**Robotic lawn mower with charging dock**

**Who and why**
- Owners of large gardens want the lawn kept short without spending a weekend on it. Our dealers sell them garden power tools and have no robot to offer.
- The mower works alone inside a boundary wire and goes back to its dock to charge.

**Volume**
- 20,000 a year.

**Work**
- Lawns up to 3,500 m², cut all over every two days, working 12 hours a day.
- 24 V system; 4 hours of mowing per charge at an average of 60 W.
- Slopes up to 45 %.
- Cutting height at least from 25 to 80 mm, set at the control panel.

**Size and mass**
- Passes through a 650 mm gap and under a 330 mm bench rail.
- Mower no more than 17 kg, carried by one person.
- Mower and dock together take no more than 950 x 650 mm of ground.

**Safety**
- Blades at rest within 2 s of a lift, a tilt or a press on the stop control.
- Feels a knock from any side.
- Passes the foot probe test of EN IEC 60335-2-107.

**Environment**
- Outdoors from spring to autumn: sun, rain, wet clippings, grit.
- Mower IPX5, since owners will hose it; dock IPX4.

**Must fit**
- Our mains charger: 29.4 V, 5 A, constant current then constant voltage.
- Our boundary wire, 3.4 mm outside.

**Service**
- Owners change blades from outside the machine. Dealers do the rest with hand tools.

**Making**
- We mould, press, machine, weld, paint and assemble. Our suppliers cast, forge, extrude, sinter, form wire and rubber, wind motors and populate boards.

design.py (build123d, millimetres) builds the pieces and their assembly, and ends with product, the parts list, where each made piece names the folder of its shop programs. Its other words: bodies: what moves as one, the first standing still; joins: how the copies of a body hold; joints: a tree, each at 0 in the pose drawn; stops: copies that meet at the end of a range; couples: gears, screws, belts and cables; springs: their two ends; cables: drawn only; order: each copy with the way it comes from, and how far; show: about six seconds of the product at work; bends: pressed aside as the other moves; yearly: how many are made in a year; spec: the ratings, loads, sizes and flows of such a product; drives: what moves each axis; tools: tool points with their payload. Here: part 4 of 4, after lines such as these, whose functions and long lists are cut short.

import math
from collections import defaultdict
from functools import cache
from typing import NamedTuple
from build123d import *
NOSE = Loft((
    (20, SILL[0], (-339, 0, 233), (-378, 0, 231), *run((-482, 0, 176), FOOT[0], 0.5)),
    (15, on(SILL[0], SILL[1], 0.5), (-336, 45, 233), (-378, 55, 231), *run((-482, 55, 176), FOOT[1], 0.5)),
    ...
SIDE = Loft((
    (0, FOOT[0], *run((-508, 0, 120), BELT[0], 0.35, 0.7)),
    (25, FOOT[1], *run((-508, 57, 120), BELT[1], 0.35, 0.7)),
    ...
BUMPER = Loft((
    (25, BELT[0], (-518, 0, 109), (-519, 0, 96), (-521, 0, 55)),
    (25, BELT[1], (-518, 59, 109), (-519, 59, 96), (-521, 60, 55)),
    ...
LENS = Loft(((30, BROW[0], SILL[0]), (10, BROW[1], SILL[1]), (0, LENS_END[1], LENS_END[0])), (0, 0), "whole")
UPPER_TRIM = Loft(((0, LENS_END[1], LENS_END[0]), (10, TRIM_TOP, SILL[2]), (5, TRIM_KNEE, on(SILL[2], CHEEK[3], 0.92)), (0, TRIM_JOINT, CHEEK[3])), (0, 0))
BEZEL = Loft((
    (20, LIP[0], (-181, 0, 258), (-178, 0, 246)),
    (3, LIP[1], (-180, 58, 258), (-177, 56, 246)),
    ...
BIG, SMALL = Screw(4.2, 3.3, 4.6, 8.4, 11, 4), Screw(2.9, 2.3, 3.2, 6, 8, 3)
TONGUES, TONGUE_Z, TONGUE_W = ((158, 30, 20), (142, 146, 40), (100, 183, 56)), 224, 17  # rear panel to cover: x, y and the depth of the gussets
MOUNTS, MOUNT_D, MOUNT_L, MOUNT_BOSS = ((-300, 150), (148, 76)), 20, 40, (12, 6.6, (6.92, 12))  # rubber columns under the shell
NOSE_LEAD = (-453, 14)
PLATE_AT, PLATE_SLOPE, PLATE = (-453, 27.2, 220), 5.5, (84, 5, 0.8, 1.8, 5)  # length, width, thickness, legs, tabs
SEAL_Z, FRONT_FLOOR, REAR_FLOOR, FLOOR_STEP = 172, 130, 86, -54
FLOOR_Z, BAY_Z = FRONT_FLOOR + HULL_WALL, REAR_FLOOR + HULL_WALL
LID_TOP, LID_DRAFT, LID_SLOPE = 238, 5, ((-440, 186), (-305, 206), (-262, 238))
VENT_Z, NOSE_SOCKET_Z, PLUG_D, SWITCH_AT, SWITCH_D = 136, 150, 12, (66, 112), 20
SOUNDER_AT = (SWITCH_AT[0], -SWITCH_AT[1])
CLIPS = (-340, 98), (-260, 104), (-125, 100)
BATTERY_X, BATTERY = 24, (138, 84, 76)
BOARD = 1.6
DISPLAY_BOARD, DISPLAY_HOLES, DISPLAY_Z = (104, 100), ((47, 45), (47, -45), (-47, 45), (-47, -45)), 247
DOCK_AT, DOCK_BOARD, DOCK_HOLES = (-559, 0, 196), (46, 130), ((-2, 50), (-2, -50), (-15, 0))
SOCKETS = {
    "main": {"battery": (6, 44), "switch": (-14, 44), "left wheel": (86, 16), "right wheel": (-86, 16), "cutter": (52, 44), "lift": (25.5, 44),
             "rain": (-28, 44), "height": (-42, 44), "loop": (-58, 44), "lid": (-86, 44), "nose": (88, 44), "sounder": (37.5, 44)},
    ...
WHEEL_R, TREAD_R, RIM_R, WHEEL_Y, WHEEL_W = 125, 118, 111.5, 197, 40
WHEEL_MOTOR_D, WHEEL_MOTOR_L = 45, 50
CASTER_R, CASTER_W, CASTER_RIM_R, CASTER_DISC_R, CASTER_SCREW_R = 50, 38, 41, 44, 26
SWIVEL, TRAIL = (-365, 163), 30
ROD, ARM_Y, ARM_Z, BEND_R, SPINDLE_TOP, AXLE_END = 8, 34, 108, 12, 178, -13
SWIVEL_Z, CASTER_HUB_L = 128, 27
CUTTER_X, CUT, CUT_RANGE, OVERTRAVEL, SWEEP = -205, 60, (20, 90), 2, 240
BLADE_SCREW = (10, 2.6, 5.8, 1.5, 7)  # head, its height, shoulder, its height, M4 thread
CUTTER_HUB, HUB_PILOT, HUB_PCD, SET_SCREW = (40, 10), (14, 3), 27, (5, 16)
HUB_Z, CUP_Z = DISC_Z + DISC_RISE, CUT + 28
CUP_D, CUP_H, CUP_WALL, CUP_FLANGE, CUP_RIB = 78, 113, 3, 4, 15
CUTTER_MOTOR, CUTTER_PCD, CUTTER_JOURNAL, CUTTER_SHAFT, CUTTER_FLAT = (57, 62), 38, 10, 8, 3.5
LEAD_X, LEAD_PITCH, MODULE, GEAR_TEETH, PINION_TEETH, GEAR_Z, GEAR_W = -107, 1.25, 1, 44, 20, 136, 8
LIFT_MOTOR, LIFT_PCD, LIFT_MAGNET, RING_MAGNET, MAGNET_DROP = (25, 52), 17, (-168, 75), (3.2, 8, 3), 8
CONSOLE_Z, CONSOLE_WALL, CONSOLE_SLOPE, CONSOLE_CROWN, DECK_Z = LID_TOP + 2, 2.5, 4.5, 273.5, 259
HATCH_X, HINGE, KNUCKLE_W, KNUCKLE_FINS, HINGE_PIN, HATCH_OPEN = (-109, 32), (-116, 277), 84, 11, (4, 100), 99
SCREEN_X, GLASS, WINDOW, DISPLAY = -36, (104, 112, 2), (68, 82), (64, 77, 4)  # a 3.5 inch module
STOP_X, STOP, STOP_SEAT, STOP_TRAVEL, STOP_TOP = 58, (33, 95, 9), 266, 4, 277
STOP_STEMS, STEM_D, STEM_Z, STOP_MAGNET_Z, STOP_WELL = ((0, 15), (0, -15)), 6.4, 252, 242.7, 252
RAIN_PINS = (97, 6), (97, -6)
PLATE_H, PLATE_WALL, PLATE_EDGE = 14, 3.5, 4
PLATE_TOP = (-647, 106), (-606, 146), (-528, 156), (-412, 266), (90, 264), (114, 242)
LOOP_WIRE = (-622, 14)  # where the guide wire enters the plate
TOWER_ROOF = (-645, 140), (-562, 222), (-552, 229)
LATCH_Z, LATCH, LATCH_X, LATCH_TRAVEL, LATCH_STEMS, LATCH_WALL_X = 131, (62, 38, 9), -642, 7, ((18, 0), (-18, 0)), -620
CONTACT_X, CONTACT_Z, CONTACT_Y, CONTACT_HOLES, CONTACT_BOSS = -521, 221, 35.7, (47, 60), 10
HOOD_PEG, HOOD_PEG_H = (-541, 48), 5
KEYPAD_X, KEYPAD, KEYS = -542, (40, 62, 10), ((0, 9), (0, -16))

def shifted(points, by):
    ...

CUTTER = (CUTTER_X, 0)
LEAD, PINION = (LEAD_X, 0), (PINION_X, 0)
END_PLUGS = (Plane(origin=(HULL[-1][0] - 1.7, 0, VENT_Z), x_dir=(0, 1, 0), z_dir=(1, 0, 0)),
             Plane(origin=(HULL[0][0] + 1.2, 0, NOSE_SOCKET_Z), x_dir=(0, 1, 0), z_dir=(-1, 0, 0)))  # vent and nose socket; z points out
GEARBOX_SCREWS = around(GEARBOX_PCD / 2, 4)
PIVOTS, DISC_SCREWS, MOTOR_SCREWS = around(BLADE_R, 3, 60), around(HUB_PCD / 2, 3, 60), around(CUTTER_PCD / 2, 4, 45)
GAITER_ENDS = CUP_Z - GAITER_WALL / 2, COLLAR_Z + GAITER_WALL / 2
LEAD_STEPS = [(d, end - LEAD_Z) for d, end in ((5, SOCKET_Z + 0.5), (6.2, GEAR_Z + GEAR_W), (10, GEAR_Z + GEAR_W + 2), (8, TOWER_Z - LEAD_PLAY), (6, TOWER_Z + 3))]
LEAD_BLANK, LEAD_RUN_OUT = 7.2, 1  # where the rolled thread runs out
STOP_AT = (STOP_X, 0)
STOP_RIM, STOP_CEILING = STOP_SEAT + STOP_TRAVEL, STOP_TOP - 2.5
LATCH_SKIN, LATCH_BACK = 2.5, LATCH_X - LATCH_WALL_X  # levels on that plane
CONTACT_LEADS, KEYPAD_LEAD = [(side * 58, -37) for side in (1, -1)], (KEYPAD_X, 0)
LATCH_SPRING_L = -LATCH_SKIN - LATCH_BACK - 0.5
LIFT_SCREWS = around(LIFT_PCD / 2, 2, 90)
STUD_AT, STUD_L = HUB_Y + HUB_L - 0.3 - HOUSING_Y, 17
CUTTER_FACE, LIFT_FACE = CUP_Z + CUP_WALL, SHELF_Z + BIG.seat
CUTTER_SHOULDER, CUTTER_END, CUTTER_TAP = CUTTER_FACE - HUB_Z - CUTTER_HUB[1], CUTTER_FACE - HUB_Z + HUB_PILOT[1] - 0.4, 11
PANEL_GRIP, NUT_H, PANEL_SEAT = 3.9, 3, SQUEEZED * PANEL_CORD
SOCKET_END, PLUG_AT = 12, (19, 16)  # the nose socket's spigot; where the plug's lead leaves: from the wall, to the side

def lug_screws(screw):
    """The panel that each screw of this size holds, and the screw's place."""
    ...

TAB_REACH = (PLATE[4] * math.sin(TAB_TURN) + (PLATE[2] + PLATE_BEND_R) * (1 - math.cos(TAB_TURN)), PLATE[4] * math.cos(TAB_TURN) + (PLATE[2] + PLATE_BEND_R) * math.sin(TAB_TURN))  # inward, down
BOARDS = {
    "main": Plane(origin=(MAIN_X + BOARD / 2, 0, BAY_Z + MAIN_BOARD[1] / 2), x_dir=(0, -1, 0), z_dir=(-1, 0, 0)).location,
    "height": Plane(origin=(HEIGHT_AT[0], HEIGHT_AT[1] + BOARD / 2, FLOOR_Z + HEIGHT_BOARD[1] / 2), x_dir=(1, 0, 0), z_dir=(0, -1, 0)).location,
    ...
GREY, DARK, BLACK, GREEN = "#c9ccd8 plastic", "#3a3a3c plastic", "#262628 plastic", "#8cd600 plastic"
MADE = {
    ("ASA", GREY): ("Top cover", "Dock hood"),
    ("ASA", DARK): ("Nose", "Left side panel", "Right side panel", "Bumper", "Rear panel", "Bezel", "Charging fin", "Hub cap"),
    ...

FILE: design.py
STANDARD = {  # machine screws, set screws and the blade screws go in with thread lock
    "TAPPING 4.2x13": ("Dock screw", "Bracket screw", "Shell screw"),
    "TAPPING 4.2x16": ("Lid screw", "Housing screw", "Tower screw", "Console screw", "Fin screw", "Rear panel screw", "Guard screw"),
    "TAPPING 2.9x8": ("Loop board screw", "Hall board screw", "Display board screw", "Light board screw"),
    "TAPPING 2.9x9.5": ("Dock board screw", "Contact screw", "Caster screw", "Stop screw", "Trim screw", "Magnet screw"),
    "ISO7045 M3x8": ("Lift motor screw",), "ISO7380 M4x8": ("Cutter motor screw",), "ISO7380 M4x10": ("Gearbox screw", "Hub screw"), "ISO7380 M4x12": ("Disc screw", "Rain electrode"),
    "ISO7380 M6x12": ("Mount screw",), "ISO4026 M5x16": ("Set screw",), "ISO4026 M4x4": ("Collar screw",), "ISO7040 M8": ("Wheel nut",), "ISO7089 M8": ("Wheel washer",), "ISO10511 M4": ("Electrode nut",),
    "INSERT M4x8": ("Blade insert",), "INSERT M6x12": ("Mount insert",), "INSERT M8x12": ("Lift nut",),
    "ORING 4x1": ("Electrode O-ring",), "ORING 5x1": ("Gearbox O-ring",), "ORING 12x1.5": ("Wall O-ring",), "ORING 20x1.5": ("Floor O-ring",), "ORING 48x2": ("Motor O-ring",),
    "MAGNET 6x3": ("Stop magnet", "Hatch magnet"), "MAGNET 8x3": ("Bump magnet",),
    "BEARING 6901": ("Axle bearing outer ring", "Axle bearing inner ring"),
}
WHEEL_UNIT = "brushless planetary gear motor 24 V 30 W, 80:1, 38 rpm, 6 N m, with Hall sensors and a spring-applied brake 24 V 4 W, 0.1 N m, on the motor's shaft"
CUTTER_UNIT = "brushless motor 24 V 65 W, 2400 rpm, with Hall sensors and a sealed shaft, stepped to 8 and tapped M4"
LIFT_UNIT = "DC gear motor 24 V 3 W, 420 rpm, 0.06 N m, with Hall encoder"


def unit(name, finish, material, grams, *threads):
    return {"bought": name, "finish": finish, "material": material, "grams": grams, **({"threads": list(threads)} if threads else {})}


def thread(d, start, end, place=(0, 0), male=False, pitch=None):
    return {"male": male, "d": d, "pitch": pitch or {3: 0.5, 4: 0.7, 5: 0.8, 6: 1, 8: LEAD_PITCH, PLUG_D: 1.5, SWITCH_D: 1}[d], "from": [*place, start], "to": [*place, end]}


pieces = {name: {"folder": name.lower().replace(" ", "_"), "material": material, "finish": finish} for (material, finish), names in MADE.items() for name in names}
pieces.update({name: {"bought": size} for size, names in STANDARD.items() for name in names})
pieces.update({
    "Wheel motor": unit(WHEEL_UNIT, "steel", "steel", 980, *(thread(4, 0, -8, p) for p in GEARBOX_SCREWS)),
    "Wheel shaft": unit(WHEEL_UNIT, "steel", "steel", 60, thread(8, STUD_AT, STUD_AT + STUD_L, male=True)),
    "Cutter motor": unit(CUTTER_UNIT, "blackened steel", "steel", 590, *(thread(4, 0, -7, p) for p in MOTOR_SCREWS)),
    "Cutter shaft": unit(CUTTER_UNIT, "steel", "steel", 17, thread(4, CUTTER_END, CUTTER_END - CUTTER_TAP)),
    "Lift motor": unit(LIFT_UNIT, "steel", "steel", 92, *(thread(3, 0, -5, p) for p in LIFT_SCREWS)),
    "Lift shaft": unit(LIFT_UNIT, "steel", "steel", 4),
    "Battery": unit("lithium-ion battery pack 24 V 10 Ah with protection board and thermistor", BLACK, "ABS", 1600),
    "Main switch": unit("sealed push switch 24 V 10 A, latching, IP67", BLACK, "PA6", 14, thread(SWITCH_D, 0, -18, male=True)),
    "Sounder": unit("sealed panel sounder 5 V 30 mA, 95 dB, IP67", BLACK, "PA6", 12, thread(SWITCH_D, 0, -18, male=True)),
    "Floor nut": unit("panel nut M20 x 1", BLACK, "PA6", 1, thread(SWITCH_D, 0, NUT_H)),
    "Display": unit("3.5 inch colour touch display, 320 x 240, 3.3 V", BLACK, "glass", 42),
    "Cover glass": unit("printed cover glass 104 x 112 x 2", "#101014 paint", "glass", 58),
    "Keypad": unit("self-adhesive membrane keypad with two keys and a lamp, 5 V", BLACK, "PET", 3),
    "Vent": unit("screw-in membrane vent M12 x 1.5, IP67", BLACK, "PA6", 2, thread(PLUG_D, 0, -8.5, male=True)),
    "Nose socket": unit("M12 panel socket, two 6 A pins and four for signals, IP67", BLACK, "PA6", 6, thread(PLUG_D, 0, -8.5, male=True), thread(PLUG_D, 4, SOCKET_END, male=True, pitch=1)),
    "Nose plug": unit("M12 angled field-wired plug with coupling nut, two 6 A pins and four for signals, IP67", BLACK, "PA6", 8, thread(PLUG_D, 4, SOCKET_END + 0.5, pitch=1)),
    "Wall nut": unit("panel nut M12 x 1.5", BLACK, "PA6", 0.5, thread(PLUG_D, 0, NUT_H)),
    "Lift magnet": unit("ring magnet N42 8 x 3.2 x 3", "nickel", "steel", 1),
    "Stop washer": unit("large washer ISO 7093 M4", "stainless steel", "stainless steel", 0.8),
    "Hub washer": unit("large washer ISO 7093 M4", "stainless steel", "stainless steel", 0.8),
    "Guide rod": unit("hardened and ground shaft 8 h6 x 125, greased", "steel", "steel", 49),
    "Swivel bearing outer ring": unit("sealed ball bearing 608-2RS", "steel", "steel", 9),
    "Swivel bearing inner ring": unit("sealed ball bearing 608-2RS", "steel", "steel", 3),
    "Seal cord": unit("silicone sealing cord 4 mm", "grey rubber", "silicone", 24),
    "Lip seal": unit("radial shaft seal 12 x 26 x 7", "black rubber", "rubber NBR", 5),
    "Shell mount": unit("waisted rubber buffer 20 x 40, M6 stud and M6 nut", "black rubber", "rubber NR", 22, thread(6, 0, 10), thread(6, MOUNT_L, MOUNT_L + 10, male=True)),
    "Shaft collar": unit("shaft collar 8 x 16 x 8, tapped M4", "stainless steel", "stainless steel", 9, {**thread(4, 0, 0), "from": [8, 0, 4], "to": [ROD / 2, 0, 4]}),
    "Spindle retainer": unit("push-on retaining washer 8 mm", "stainless steel", "spring steel", 0.5),
    "Caster retainer": unit("push-on retaining washer 8 mm", "stainless steel", "spring steel", 0.5),
    "Latch retainer": unit("push-on retaining washer 6 mm", "stainless steel", "spring steel", 0.3),
    "Gaiter tie": unit("cable tie 4.8 x 530", BLACK, "PA6", 3),
})
for name in ("Rain electrode", "Electrode nut"):
    pieces[name].update(material="stainless steel", finish="stainless steel")
pieces["Charging plate"]["set"] = True
pieces["Blade screw"]["threads"] = [thread(4, 0, -BLADE_SCREW[4], male=True)]
pieces["Lead screw"]["threads"] = [thread(8, LEAD_STEPS[2][1] + LEAD_RUN_OUT, LEAD_STEPS[3][1], male=True)]
pieces["Cutter hub"]["threads"] = [*(thread(4, 0, CUTTER_HUB[1], p) for p in DISC_SCREWS),
                                   {**thread(5, 0, 0), "from": [CUTTER_HUB[0] / 2, 0, CUTTER_HUB[1] / 2], "to": [CUTTER_SHAFT / 2, 0, CUTTER_HUB[1] / 2]}]
pieces["Dock contact"]["flexible"] = True


def copies(name, count, start=1):
    return [f"{name}-{k}" for k in range(start, start + count)]


def numbered(k, *names):
    return [f"{name}-{k}" for name in names]


def world(x, y, z):
    return [round(x, 2), round(y, 2), round(z + PLATE_H, 2)]


def put(what, way, travel=40, **more):
    return {"put": what if isinstance(what, list) else [what], "from": list(way), "travel": travel, **more}


def group(name, first, *steps):
    return {"group": name, "steps": [{"put": first if isinstance(first, list) else [first]}, *steps]}


def screws_of(panel, sides=(1, -1)):
    return [f"{name}-{k}" for name, screw in (("Shell screw", BIG), ("Trim screw", SMALL)) for k, (owner, side, _) in enumerate(lug_screws(screw), 1) if owner is panel and side in sides]


ABOVE, BELOW, FRONT, BACK, LEFT, RIGHT = (0, 0, 1), (0, 0, -1), (-1, 0, 0), (1, 0, 0), (0, -1, 0), (0, 1, 0)
SIDES = {"left": (1, LEFT, RIGHT), "right": (2, RIGHT, LEFT)}  # copy number, out, in
TRIM_TO_SIDE = {side: [name for name in screws_of(SIDE, (side,)) if name.startswith("Trim")] for side in (1, -1)}

dock_order = [
    {"put": ["Dock plate-1"]},
    group("tower", "Dock tower-1", put("Dock board-1", BELOW, 220), put(copies("Dock board screw", 3), BELOW, 220), put(copies("Dock contact", 2), BACK), put(copies("Contact screw", 4), BACK, 80),
          group("hood", "Dock hood-1", put("Keypad-1", ABOVE)), put("@hood", ABOVE, 180),
          put("Latch spring-1", FRONT), put("Latch button-1", FRONT), {"put": copies("Latch retainer", 2), "path": [[12, 0, 0], [0, 0, -150]]}),
    put("@tower", ABOVE), put(copies("Dock screw", 4), BELOW),
]
cutter_order = [
    put("Gaiter-1", ABOVE, 110), {"put": ["Gaiter tie-1"], "in_place": "tied"},  # in the empty tub, from above
    put(copies("Guide rod", 2), ABOVE, 60),
    group("lead screw", "Lead screw-1", put("Lift gear-1", BELOW)),
    group("cutter module", "Motor cup-1", put(["Lift nut-1", "Lift magnet-1"], ABOVE), put("Magnet screw-1", ABOVE), put("Motor O-ring-1", ABOVE, 140),
          put(["Cutter motor-1", "Cutter shaft-1"], ABOVE, 140), put(copies("Cutter motor screw", 4), BELOW),
          put("Cutter hub-1", BELOW), put("Hub washer-1", BELOW), put("Hub screw-1", BELOW), put("Set screw-1", BACK, 20), put("@lead screw", BELOW, 80)),
    put("@cutter module", ABOVE, 190),
    group("lift drive", "Lift tower-1", put(["Lift motor-1", "Lift shaft-1"], ABOVE, 110), put(copies("Lift motor screw", 2), BELOW), put("Lift pinion-1", BELOW)),
    put("@lift drive", ABOVE, 110), put(copies("Tower screw", 2), ABOVE, 110),
    put("Blade guard-1", BELOW, 60), put(copies("Guard screw", 4), BELOW),
]
# The bearing is pressed into the bare housing. The shaft is then drawn in by its stud, against a sleeve on the inner ring, so that neither balls nor gearbox take the force; the seal follows
drive_order = [step for side, (k, out, into) in SIDES.items() for step in (
    group(f"{side} drive", f"Axle housing-{k}", put(numbered(k, "Axle bearing outer ring", "Axle bearing inner ring"), out, 70), put(copies("Gearbox O-ring", 4, 4 * k - 3), into),
          put(numbered(k, "Wheel motor", "Wheel shaft"), into, 80), put(copies("Gearbox screw", 4, 4 * k - 3), out, 70), put(f"Lip seal-{k}", out, 70), put(f"Axle gasket-{k}", into, 130)),
    put(f"@{side} drive", out, 140), put(copies("Housing screw", 4, 4 * k - 3), out, 70),
    put(numbered(k, "Swivel bearing outer ring", "Swivel bearing inner ring"), BELOW), put(numbered(k + 2, "Swivel bearing outer ring", "Swivel bearing inner ring"), ABOVE))]

lid_order = [
    group("stop button", "Stop button-1", put(copies("Stop magnet", 2), BELOW)),
    group("console", "Console-1", put("Glass tape-1", ABOVE), put("Cover glass-1", ABOVE), put("Display-1", BELOW), put("Display board-1", BELOW), put(copies("Display board screw", 4), BELOW),
          put("Stop spring-1", ABOVE), put("@stop button", ABOVE), put(copies("Stop washer", 2), BELOW), put(copies("Stop screw", 2), BELOW), put("Hatch magnet-1", ABOVE),
          group("hatch", "Hatch-1", put("Hatch magnet-2", BELOW)), put("@hatch", ABOVE), put("Hinge pin-1", LEFT, 160), put("Console gasket-1", BELOW)),
    group("lid", "Chassis lid-1", put(copies("Electrode O-ring", 2), ABOVE), put(copies("Rain electrode", 2), ABOVE), put(copies("Electrode nut", 2), BELOW, 70),
          put([*copies("Hall board", 2), "Stop board-1"], BELOW, 70), put(copies("Hall board screw", 6), BELOW, 70), put("@console", ABOVE), put(copies("Console screw", 6), BELOW, 90)),
    put("Seal cord-1", ABOVE, 90), put("@lid", ABOVE, 90), put(copies("Lid screw", 14), ABOVE, 130),
]
wheel_order = [step for side, (k, out, _) in SIDES.items() for step in (
    group(f"{side} spindle", f"Caster spindle-{k}", put(f"Shaft collar-{k}", ABOVE, 70), put(f"Collar screw-{k}", BACK), put(f"Caster retainer-{k}", LEFT, 50)),
    put(f"@{side} spindle", BELOW, 110), put(f"Spindle retainer-{k}", ABOVE, 130),
    group(f"{side} wheel", f"Drive wheel-{k}", {"put": [f"Tread-{k}"], "in_place": "poured"}, put(f"Wheel ring-{k}", out)),
    put(f"Wheel hub-{k}", out), put(f"@{side} wheel", out, 50), put(f"Wheel washer-{k}", out), put(f"Wheel nut-{k}", out), put(f"Hub cap-{k}", out))]
caster_order = [step for side, (k, _, _) in SIDES.items() for step in (
    group(f"{side} caster", f"Caster wheel-{k}", put(f"Caster tyre-{k}", LEFT, 50)),
    *({"put": [name], "path": [[0, -36, 0], [0, 0, -110]]} for name in (f"@{side} caster", f"Caster retainer-{k + 2}", f"Caster cover-{k}")),
    {"put": copies("Caster screw", 3, 3 * k - 2), "path": [[0, -25, 0], [0, 0, -110]]})]
disc_order = [
    group("disc", "Cutting disc-1", put(copies("Blade insert", 3), BELOW), put(copies("Blade", 3), BELOW), put(copies("Blade screw", 3), BELOW)),
    put("@disc", BELOW, 80), put(copies("Disc screw", 3), BELOW, 80),
]
shell_order = [
    # The plates' tabs are bent over and their leads soldered on while the fin is open below; the leads then pass through the nose to their plug
    group("fin", "Charging fin-1", put("Charging plate-1", LEFT), put("Charging plate-2", RIGHT)),
    group("nose", "Nose-1", put(copies("Mount insert", 2), BELOW, 130), put("@fin", ABOVE, 130), put(copies("Fin screw", 2), BELOW, 120)),
    *(group(f"{side} side", f"{side.title()} side panel-1", put(f"{side.title()} lower trim-1", ABOVE, 190), put(TRIM_TO_SIDE[out[1]], BELOW, 90)) for side, (_, out, _) in SIDES.items()),
    group("shell", "Top cover-1", put([*copies("Mount insert", 2, 3), *copies("Bump magnet", 2)], BELOW, 100), put("Light board-1", BELOW, 90), put(copies("Light board screw", 2), BELOW, 90),
          *(step for name, panel in ((["Bezel-1"], BEZEL), (["Light lens-1"], LENS), (["Left upper trim-1", "Right upper trim-1"], UPPER_TRIM), (["@nose"], NOSE)) for step in (put(name, BELOW, 130), put(screws_of(panel), BELOW, 170))),
          put("@left side", BELOW, 220), put("@right side", BELOW, 220), put([name for name in screws_of(SIDE) if name.startswith("Shell")], BELOW, 210),
          put("Rear panel-1", BACK, 110), put(copies("Rear panel screw", 2 * len(TONGUES)), BELOW, 170), put("Bumper-1", BELOW, 80), put(screws_of(BUMPER), BELOW, 70), put(copies("Shell mount", 4), BELOW, 190)),
    put("@shell", ABOVE, 250), put(copies("Mount screw", 4), BELOW, 190), {"put": ["Nose plug-1"], "path": [[-12, 0, 0], [0, 0, -130]]},
]
fitting_order = [
    *(step for k, name, out in ((1, "Vent-1", BACK), (2, "Nose socket-1", FRONT)) for step in (
        group(f"wall fitting {k}", name, put(f"Wall O-ring-{k}", [-v for v in out])), put(f"@wall fitting {k}", out, 60), {"put": [f"Wall nut-{k}"], "path": [[-12 * out[0], 0, 0], [0, 0, 80]]})),
    *(step for k, name in ((1, "Main switch-1"), (2, "Sounder-1")) for step in (
        group(f"floor fitting {k}", name, put(f"Floor O-ring-{k}", ABOVE)), put(f"@floor fitting {k}", BELOW), put(f"Floor nut-{k}", ABOVE, 100))),
]
mower_order = group(
    "mower", "Tub-1", *fitting_order, *cutter_order, put("Height board-1", ABOVE, 110),
    put(["Main board-1", "Loop board-1"], ABOVE, 150), put(copies("Loop board screw", 2), ABOVE, 100), put("Battery-1", ABOVE, 150), put("Battery pad-1", ABOVE, 70), put("Battery bracket-1", ABOVE, 140),
    put(copies("Bracket screw", 4), ABOVE, 150), *drive_order, *lid_order, *wheel_order, *disc_order, *shell_order, *caster_order)


def placed(steps):
    """All the copies that the steps put."""
    return [name for step in steps for name in (placed(step["steps"]) if "group" in step else step["put"]) if not name.startswith("@")]


bodies = {
    "latch": ["Latch button-1", *copies("Latch retainer", 2)],
    "hood": ["Dock hood-1", "Keypad-1"],
    **{f"{side} wheel": numbered(k, "Wheel shaft", "Axle bearing inner ring", "Wheel hub", "Drive wheel", "Tread", "Wheel ring", "Wheel washer", "Wheel nut", "Hub cap") for side, (k, _, _) in SIDES.items()},
    **{f"{side} swivel": [*numbered(k, "Caster spindle", "Shaft collar", "Collar screw", "Spindle retainer"), *(name for n in (k, k + 2) for name in numbered(n, "Swivel bearing inner ring", "Caster retainer"))] for side, (k, _, _) in SIDES.items()},
    **{f"{side} caster": [*numbered(k, "Caster wheel", "Caster tyre", "Caster cover"), *copies("Caster screw", 3, 3 * k - 2)] for side, (k, _, _) in SIDES.items()},
    "lift": [*numbered(1, "Motor cup", "Lift nut", "Lift magnet", "Magnet screw", "Motor O-ring", "Cutter motor", "Blade guard"), *copies("Cutter motor screw", 4), *copies("Guard screw", 4)],
    "lead screw": ["Lead screw-1", "Lift gear-1"],
    "pinion": ["Lift shaft-1", "Lift pinion-1"],
    "cutter": [*numbered(1, "Cutter shaft", "Cutter hub", "Hub washer", "Hub screw", "Set screw", "Cutting disc"), *(name for k in (1, 2, 3) for name in numbered(k, "Disc screw", "Blade insert", "Blade screw"))],
    **{f"blade {k}": [f"Blade-{k}"] for k in (1, 2, 3)},
    "hatch": ["Hatch-1", "Hatch magnet-2"],
    "stop": ["Stop button-1", *(name for k in (1, 2) for name in numbered(k, "Stop magnet", "Stop washer", "Stop screw"))],
}
moving = {name for names in bodies.values() for name in names}
bodies = {"dock": [name for name in placed(dock_order) if name not in moving], "chassis": [name for name in placed([mower_order]) if name not in moving], **bodies}


def joint(name, kind, carrier, place, axis, **more):
    return {"name": name, "type": kind, "on": carrier, "moves": name, "at": world(*place), "axis": list(axis), **more}


TRAVEL = 600  # out of the dock
LIFT_RANGE = [CUT_RANGE[0] - CUT - OVERTRAVEL, CUT_RANGE[1] - CUT + OVERTRAVEL]
joints = [
    # With its brakes open, the mower runs free on its wheels and comes down the ramp to the lawn
    {**joint("travel", "slide", "dock", (0, 0, 0), BACK, range=[0, TRAVEL], lifts_off=True, comes_out=True), "moves": "chassis"},
    *(entry for side, (_, out, _) in SIDES.items() for entry in (
        joint(f"{side} wheel", "hinge", "chassis", (0, out[1] * (WHEEL_Y + WHEEL_W / 2), WHEEL_R), RIGHT),
        joint(f"{side} swivel", "hinge", "chassis", (SWIVEL[0], out[1] * SWIVEL[1], SWIVEL_Z), ABOVE, holds_by="load"),
        joint(f"{side} caster", "hinge", f"{side} swivel", (SWIVEL[0] + TRAIL, out[1] * SWIVEL[1], CASTER_R), RIGHT))),
    joint("lift", "slide", "chassis", (*CUTTER, CUP_Z), ABOVE, range=LIFT_RANGE),
    joint("lead screw", "hinge", "chassis", (*LEAD, GEAR_Z), ABOVE),
    joint("pinion", "hinge", "chassis", (*PINION, GEAR_Z), ABOVE),
    joint("cutter", "hinge", "lift", (*CUTTER, HUB_Z), ABOVE),
    *(joint(f"blade {k}", "hinge", "cutter", (x, y, CUT), ABOVE, holds_by="load") for k, (x, y) in enumerate(shifted(PIVOTS, CUTTER), 1)),
    joint("hatch", "hinge", "chassis", (HINGE[0], 0, HINGE[1]), LEFT, range=[0, HATCH_OPEN], holds_by="hand"),  # its magnets keep it shut; open, it leans on its stop
    joint("stop", "slide", "chassis", (*STOP_AT, STOP_TOP), BELOW, range=[0, STOP_TRAVEL]),  # hit at one end, it rocks by 4 degrees instead
    joint("latch", "slide", "dock", (LATCH_X, 0, LATCH_Z), BACK, range=[0, LATCH_TRAVEL]),
    # The latch holds the hood down; once it is pressed, the hood leaves its two pegs and lifts right off. Only the guided stretch is given
    joint("hood", "slide", "dock", (KEYPAD_X, 0, TOWER_ROOF[2][1]), ABOVE, range=[0, HOOD_PEG_H - 1], lifts_off=True, holds_by="hand", after={"latch": LATCH_TRAVEL}),
]
joins = [
    ["Keypad-1", "Dock hood-1", "glue"], ["Display-1", "Cover glass-1", "glue"], ["Hinge pin-1", "Console-1", "press"],
    ["Hatch magnet-1", "Console-1", "glue"], ["Hatch magnet-2", "Hatch-1", "glue"],
    *([name, "Tub-1", "press"] for name in (*copies("Guide rod", 2), *copies("Swivel bearing outer ring", 4))),
    ["Lift gear-1", "Lead screw-1", "press"], ["Lift pinion-1", "Lift shaft-1", "press"],
    ["Gaiter-1", "Tub-1", "press"], ["Gaiter tie-1", "Gaiter-1", "clamp"],
    ["Battery pad-1", "Battery-1", "glue"], ["Console gasket-1", "Console-1", "glue"], ["Glass tape-1", "Console-1", "glue"], ["Cover glass-1", "Glass tape-1", "glue"],  # all self-adhesive
    # The inserts are set with heat, and their knurls, which aren't drawn, melt 0.2 into the wall
    ["Lift nut-1", "Motor cup-1", "press"], *([f"Blade insert-{k}", "Cutting disc-1", "press"] for k in (1, 2, 3)),
    *([f"Mount insert-{k}", "Nose-1" if k < 3 else "Top cover-1", "press"] for k in (1, 2, 3, 4)),
    *(entry for k in (1, 2) for entry in (
        [f"Stop magnet-{k}", "Stop button-1", "glue"], [f"Bump magnet-{k}", "Top cover-1", "glue"], [f"Charging plate-{k}", "Charging fin-1", "stake"],
        [*numbered(k, "Axle bearing outer ring", "Axle housing"), "press"], [*numbered(k, "Lip seal", "Axle housing"), "press"],
        [*numbered(k, "Tread", "Drive wheel"), "overmould"], [*numbered(k, "Wheel ring", "Drive wheel"), "snap"], [*numbered(k, "Hub cap", "Drive wheel"), "snap"], [*numbered(k, "Caster tyre", "Caster wheel"), "press"],
        # The retaining washers bite with sprung teeth, which aren't drawn
        [f"Latch retainer-{k}", "Latch button-1", "press"], *([name, f"Caster spindle-{k}", "press"] for name in (f"Spindle retainer-{k}", f"Caster retainer-{k}", f"Caster retainer-{k + 2}")),
        # The inner rings are a push fit on their shafts, and turn with them
        [*numbered(k, "Axle bearing inner ring", "Wheel shaft"), "press"], *([f"Swivel bearing inner ring-{n}", f"Caster spindle-{k}", "press"] for n in (k, k + 2)))),
]


def rolled(distance):
    """The joints after a straight run out of the dock."""
    return {"travel": distance, **{f"{side} {wheel}": round(math.degrees(distance / radius)) for side in SIDES for wheel, radius in (("wheel", WHEEL_R), ("caster", CASTER_R))}}


def socket(board, name, way=BELOW, z=BOARD + 1):
    """The end of a lead at its plug, and the way in; z < 0 for a plug on the board's back."""
    place = BOARDS[board] * Pos(*SOCKETS[board.split()[0]][name], z)
    return tuple(place.position), tuple((place * Pos(*way)).position - place.position)


def leaving(end):
    return end[0], tuple(-v for v in end[1])


def lead(d, start, *rest, body="chassis", moving=(), finish="black rubber"):
    """A cable from one end (point, way) over plain points to the other; moving: the bodies of its first points."""
    points = [start[0], *rest[:-1], rest[-1][0]]
    ways = [start[1], *((Vector(c) - Vector(b)).normalized() + (Vector(b) - Vector(a)).normalized() for a, b, c in zip(points, points[1:], points[2:])), rest[-1][1]]
    return {"d": d, "finish": finish, "through": [[on_body, world(*p), [round(v, 2) for v in Vector(way).normalized()]] for on_body, p, way in zip((*moving, *[body] * len(points)), points, ways)]}


def clipped(side, z, first=0):
    """Through the clips along one side wall."""
    return [(x + dx, side * y, z) for x, y in CLIPS[first:] for dx in (-8, 8)]


def down_to_plate(side):
    """Down the tower and through the plate."""
    x, y = LOOP_WIRE[0], side * LOOP_WIRE[1]
    return [(-556, 52 + 4 * side, 165), (-585, 36 + 8 * side, 110), (x, y, 30), (x, y, 0)]


def guide_lap(side):
    """Out along the groove under the plate's middle, and back along the channel under one half of its rim."""
    rim = [Vector(x, side * y, GUIDE_WIRE_Z) for x, y in ((PLATE_TOP[-1][0], 2), *PLATE_TOP[::-1], (PLATE_TOP[0][0], 24 if side < 0 else 2))]
    return [*((x, side * 1.4, GUIDE_WIRE_Z) for x in (-600, -590, 94, 104)),
            *(tuple(end + (b - a).normalized() * along) for a, b in zip(rim, rim[1:]) for end, along in ((a, 7), (a, 14), (b, -14), (b, -7)))]


# Electrics
# 24 V pack (seven cells, 29 V full): 10 A at most, through a 10 A fuse on the main board and the main switch.
#   It charges at 5 A from the plates on the fin (nose plug, 1 mm2), through a shunt and a transistor switch. The controller closes that only in the dock, between 0 and 45 C,
#   and opens it when the current has fallen to 0.5 A.
# 24 V drives, behind a 50 A transistor with a soft start, and a changeover relay at each brushless motor. One chain holds all four: both stop lines, a latch and the controller.
#   The controller measures this rail at each start, keeps the drives' sum to 10 A, and sets the latch only on a key. With the chain open or the power off, the relays short the windings:
#   the blades stop in 1.7 s. The chain also feeds the coils of both wheel brakes, 4 W each to open, which the controller then chops to 1 W; without the chain, springs close them.
#   Left and right wheel motor, 3.2 A peak each: an L6234 each. Cutter motor, 3.1 A rated: a transistor bridge that trips at 5 A. The cutter motor has phases and Hall sensors in one 8-core lead of 0.5 mm2;
#   the wheel motors' leads have ten cores, the phases in 0.5 mm2 and the sensors and brake in 0.14 mm2.
#   Lift motor, 0.4 A: a DRV8871 that limits it to 0.8 A, in one 6-core lead with its encoder.
# 5 V, 1 A, stepped down on the main board: the motors' sensors, height board (a switch at 20 and at 90), loop board (2 coils), sounder, light board (nose plug) and display board (lid lead).
# 3.3 V, 0.3 A, regulated on main and display board: controllers, inertial unit, radios and screen (flat lead).
#   The two Hall boards, which measure the shell's shift and lift, and the stop board plug into the display board, the rain electrodes into the main board.
#   A lift by the handle shows as a sudden pitch with both wheels running free, and opens the chain like a knock or a tilt.
#   Stop magnets, south pole down: 9.5 mT at rest, 22 mT or more when pressed; one switch of each channel works under 5 mT, the other between 11 and 20 mT.
# Dock: 29.4 V, 5 A from the mains unit, a constant-current, constant-voltage charger that is left out; its lead and the boundary wire come in by the notch and end at screw terminals
#   under the hood. The board feeds the two contacts, the keypad (a flat lead of four cores) and the guide wire, whose two laps run down the middle of the plate.
# The light board and the dock board lie outside the sealed tub and are lacquered, which the board line leaves out
CUP_LEAD_Z, NOSE_PLUG = CUP_Z + CUP_H - 3.5, (tuple((END_PLUGS[1].location * Pos(-PLUG_AT[1], 0, PLUG_AT[0])).position), LEFT)
GUIDE_PLUG, GUIDE_WIRE_Z = socket("dock", "guide"), 3.5 - PLATE_H
cables = [
    lead(5, ((BATTERY_X + 61, 0, BAY_Z + BATTERY[2]), ABOVE), socket("main", "battery"), finish="red rubber"),
    lead(4, ((*SWITCH_AT, REAR_FLOOR + 22), ABOVE), socket("main", "switch"), finish="red rubber"),
    *(lead(5, ((0, out[1] * 70, WHEEL_R + WHEEL_MOTOR_D / 2), ABOVE), (28, out[1] * 78, 169), socket("main", f"{side} wheel")) for side, (_, out, _) in SIDES.items()),
    lead(5, ((CUTTER_X + 8, 8, CUTTER_FACE + CUTTER_MOTOR[1]), ABOVE), (CUTTER_X - 17, -17, CUP_LEAD_Z - 0.5), (CUTTER_X - 26, -26, CUP_LEAD_Z), (CUTTER_X - 36, -36, CUP_LEAD_Z), (CUTTER_X - 46, -66, 190), (CUTTER_X - 22, -94, 174),
         (-180, -102, 156), *clipped(-1, 144, 2), (-70, -98, 153), (-20, -88, 178), (55, -58, 190), socket("main", "cutter"), moving=["lift"] * 4),
    lead(4, ((*PINION, LIFT_FACE + LIFT_MOTOR[1]), ABOVE), (-56, -6, 220), (20, -22, 204), socket("main", "lift")),
    lead(3, leaving(socket("height", "main", FRONT)), (-100, 84, 180), (20, 44, 190), socket("main", "height")),
    lead(3, leaving(socket("loop", "main")), (-370, 72, 160), *clipped(1, 141), (-70, 100, 153), (-20, 88, 178), (55, 56, 191), socket("main", "loop")),
    lead(6, (tuple((END_PLUGS[1].location * Pos(0, 0, -8.5)).position), BACK), (-398, -20, 153), (-380, -70, 153), *clipped(-1, 137.6), (-72, -106, 143), (-24, -106, 168), (50, -92, 186), socket("main", "nose")),
    *(lead(2.5, NOSE_PLUG, (-452, -30, 152 + side), (-464, -22, 161 + side), (-458, 4, 166 + side), (NOSE_LEAD[0], NOSE_LEAD[1] + 2 * side, 180), (NOSE_LEAD[0], NOSE_LEAD[1] + 2 * side, 195), (-462, y, 212),
           ((PLATE_AT[0] - PLATE[0] / 2 + TAB_REACH[0] + 1, side * 18.6, PLATE_AT[2] - 3.7), FRONT), finish="red rubber") for side, y in ((1, 16), (-1, -8))),
    lead(3, NOSE_PLUG, (-448, -29, 158), (-447, -27, 178), (-425, -24, 195), (-380, -24, 210), (-330, -21, 222), socket("light", "main")),
    lead(3, ((*SOUNDER_AT, REAR_FLOOR + 22), ABOVE), (70, -100, 150), (80, -62, 182), socket("main", "sounder")),
    # The leads to the lid have slack, so that it lifts far enough to unplug them
    lead(5, leaving(socket("display", "main")), (-4, 34, 220), (-16, 72, 208), (-18, 112, 202), (12, 134, 196), (50, 130, 190), (76, 98, 188), socket("main", "lid")),
    *(lead(1.5, ((x, y, LID_TOP - 12), BELOW), (x - 10, y + 6, 213), (52, y + 30, 210), (40, y + 76, 209), (62, y + 92, 207), (84, y + 62, 205), (88, y / 2 + 34, 194), socket("main", "rain")) for x, y in RAIN_PINS),
    *(lead(3, leaving(socket(f"hall {k}", "display", RIGHT, -1)), (-212, side * 97, 226), (-150, side * 96, 222), (-100, side * 80, 220), (-70, side * 36, 224), socket("display", f"hall {k}")) for k, side in ((1, 1), (2, -1))),
    lead(3, leaving(socket("stop", "display", RIGHT, -1)), (16, -1, 226), socket("display", "stop")),
    lead(0.3, ((SCREEN_X, -36, DECK_Z - GLASS[2] - DISPLAY[2] - 0.2), LEFT), (SCREEN_X, -53, DISPLAY_Z), socket("display", "screen", LEFT), finish="brown plastic"),
    *(lead(2.5, leaving(socket("dock", side)), *((x, out[1] * CONTACT_LEADS[0][0], CONTACT_Z + CONTACT_LEADS[0][1]) for x in (-541, -527)), ((CONTACT_X + 1.9, out[1] * 54, CONTACT_Z - 5), ABOVE), body="dock", finish="red rubber") for side, (_, out, _) in SIDES.items()),
    lead(2, leaving(GUIDE_PLUG), *down_to_plate(1), (-614, 7, GUIDE_WIRE_Z), *guide_lap(1), (-640, 0, GUIDE_WIRE_Z), *guide_lap(-1), *((x, -LOOP_WIRE[1], GUIDE_WIRE_Z) for x in (-641, -632)), *down_to_plate(-1)[::-1], GUIDE_PLUG,
         body="dock", finish="green rubber"),
    # The keypad's lead is folded under the tower's roof, and pays out when the hood is lifted
    lead(0.3, ((*KEYPAD_LEAD, 238.5), BELOW), *((KEYPAD_X, y, z) for y, z in ((0, 226), (14, 221), (36, 219), (36, 215), (-36, 214), (-36, 210), (26, 209), (26, 205), (4, 204))), ((*KEYPAD_LEAD, DOCK_AT[2]), BELOW),
         body="dock", moving=["hood"], finish="brown plastic"),
]

product = {
    "name": "Robotic lawn mower with charging dock",
    "yearly": 20000,
    "pieces": pieces,
    "bodies": bodies,
    "joins": joins,
    "joints": joints,
    "stops": [
        {"joint": "stop", "at": 0, "between": ["Stop washer-1", "Console-1"]}, {"joint": "stop", "at": STOP_TRAVEL, "between": ["Stop button-1", "Console-1"]},
        {"joint": "latch", "at": 0, "between": ["Latch retainer-1", "Dock tower-1"]}, {"joint": "latch", "at": LATCH_TRAVEL, "between": ["Latch button-1", "Dock tower-1"]},
        {"joint": "hatch", "at": 0, "between": ["Hatch-1", "Console-1"]}, {"joint": "hatch", "at": HATCH_OPEN, "between": ["Hatch-1", "Console-1"]},
        {"joint": "lift", "at": LIFT_RANGE[0], "between": ["Motor cup-1", "Tub-1"]}, {"joint": "lift", "at": LIFT_RANGE[1], "between": ["Motor cup-1", "Lift tower-1"]},
        {"joint": "hood", "at": 0, "between": ["Dock hood-1", "Dock tower-1"]},
    ],
    "couples": [
        {"follows": "lead screw", "drive": "lift", "ratio": -360 / LEAD_PITCH, "between": ["Lead screw-1", "Lift nut-1"]},
        {"follows": "pinion", "drive": "lead screw", "ratio": -GEAR_TEETH / PINION_TEETH, "between": ["Lift pinion-1", "Lift gear-1"]},
    ],
    "springs": [
        {"copy": "Stop spring-1", "from": ["chassis", world(*STOP_AT, STOP_WELL)], "to": ["stop", world(*STOP_AT, STOP_CEILING)]},
        {"copy": "Latch spring-1", "from": ["dock", world(LATCH_X + LATCH_SKIN + LATCH_SPRING_L, 0, LATCH_Z)], "to": ["latch", world(LATCH_X + LATCH_SKIN, 0, LATCH_Z)]},
        {"copy": "Gaiter-1", "from": ["chassis", world(*CUTTER, GAITER_ENDS[1])], "to": ["lift", world(*CUTTER, GAITER_ENDS[0])]},  # a bellows that folds with the lift
    ],
    "bends": [[f"Dock contact-{k}", f"Charging plate-{k}"] for k in (1, 2)],
    "drives": [
        *({"joint": f"{side} wheel", "by": numbered(k, "Wheel motor", "Wheel shaft"), "rated": 6, "peak": 12, "speed": 228} for side, (k, _, _) in SIDES.items()),
        {"joint": "cutter", "by": ["Cutter motor-1", "Cutter shaft-1"], "rated": 0.25, "peak": 0.4, "speed": 14400},  # the peak is what its bridge's 5 A give
        {"joint": "lift", "by": ["Lift motor-1", "Lift shaft-1"], "rated": 100, "peak": 200, "speed": 4},
    ],
    "tools": [{"on": "Cutting disc-1", "at": world(*CUTTER, CUT), "payload_kg": 0}],
    "cables": cables,
    "order": [*dock_order, mower_order, {"put": ["@mower"], "path": [[0, 0, 2], [900, 0, 0]]}],
    "show": [
        {"move": rolled(TRAVEL - 5), "seconds": 1.8},
        {"move": {"lift": -38, "cutter": 720, "left swivel": 25, "right swivel": 25, "hatch": 80}, "seconds": 1.4},
        {"move": {**rolled(250), "cutter": 3600, "left swivel": 0, "right swivel": 0, "hatch": 0}, "seconds": 1.8, "steady": True},
        {"move": {**rolled(0), "lift": 0, "cutter": 4320}, "seconds": 1.4},
        {"light": True, "seconds": 0.5},
    ],
    "spec": {"grams": 18800, "volts": 24, "watts": 60, "run_hours": 4},
}
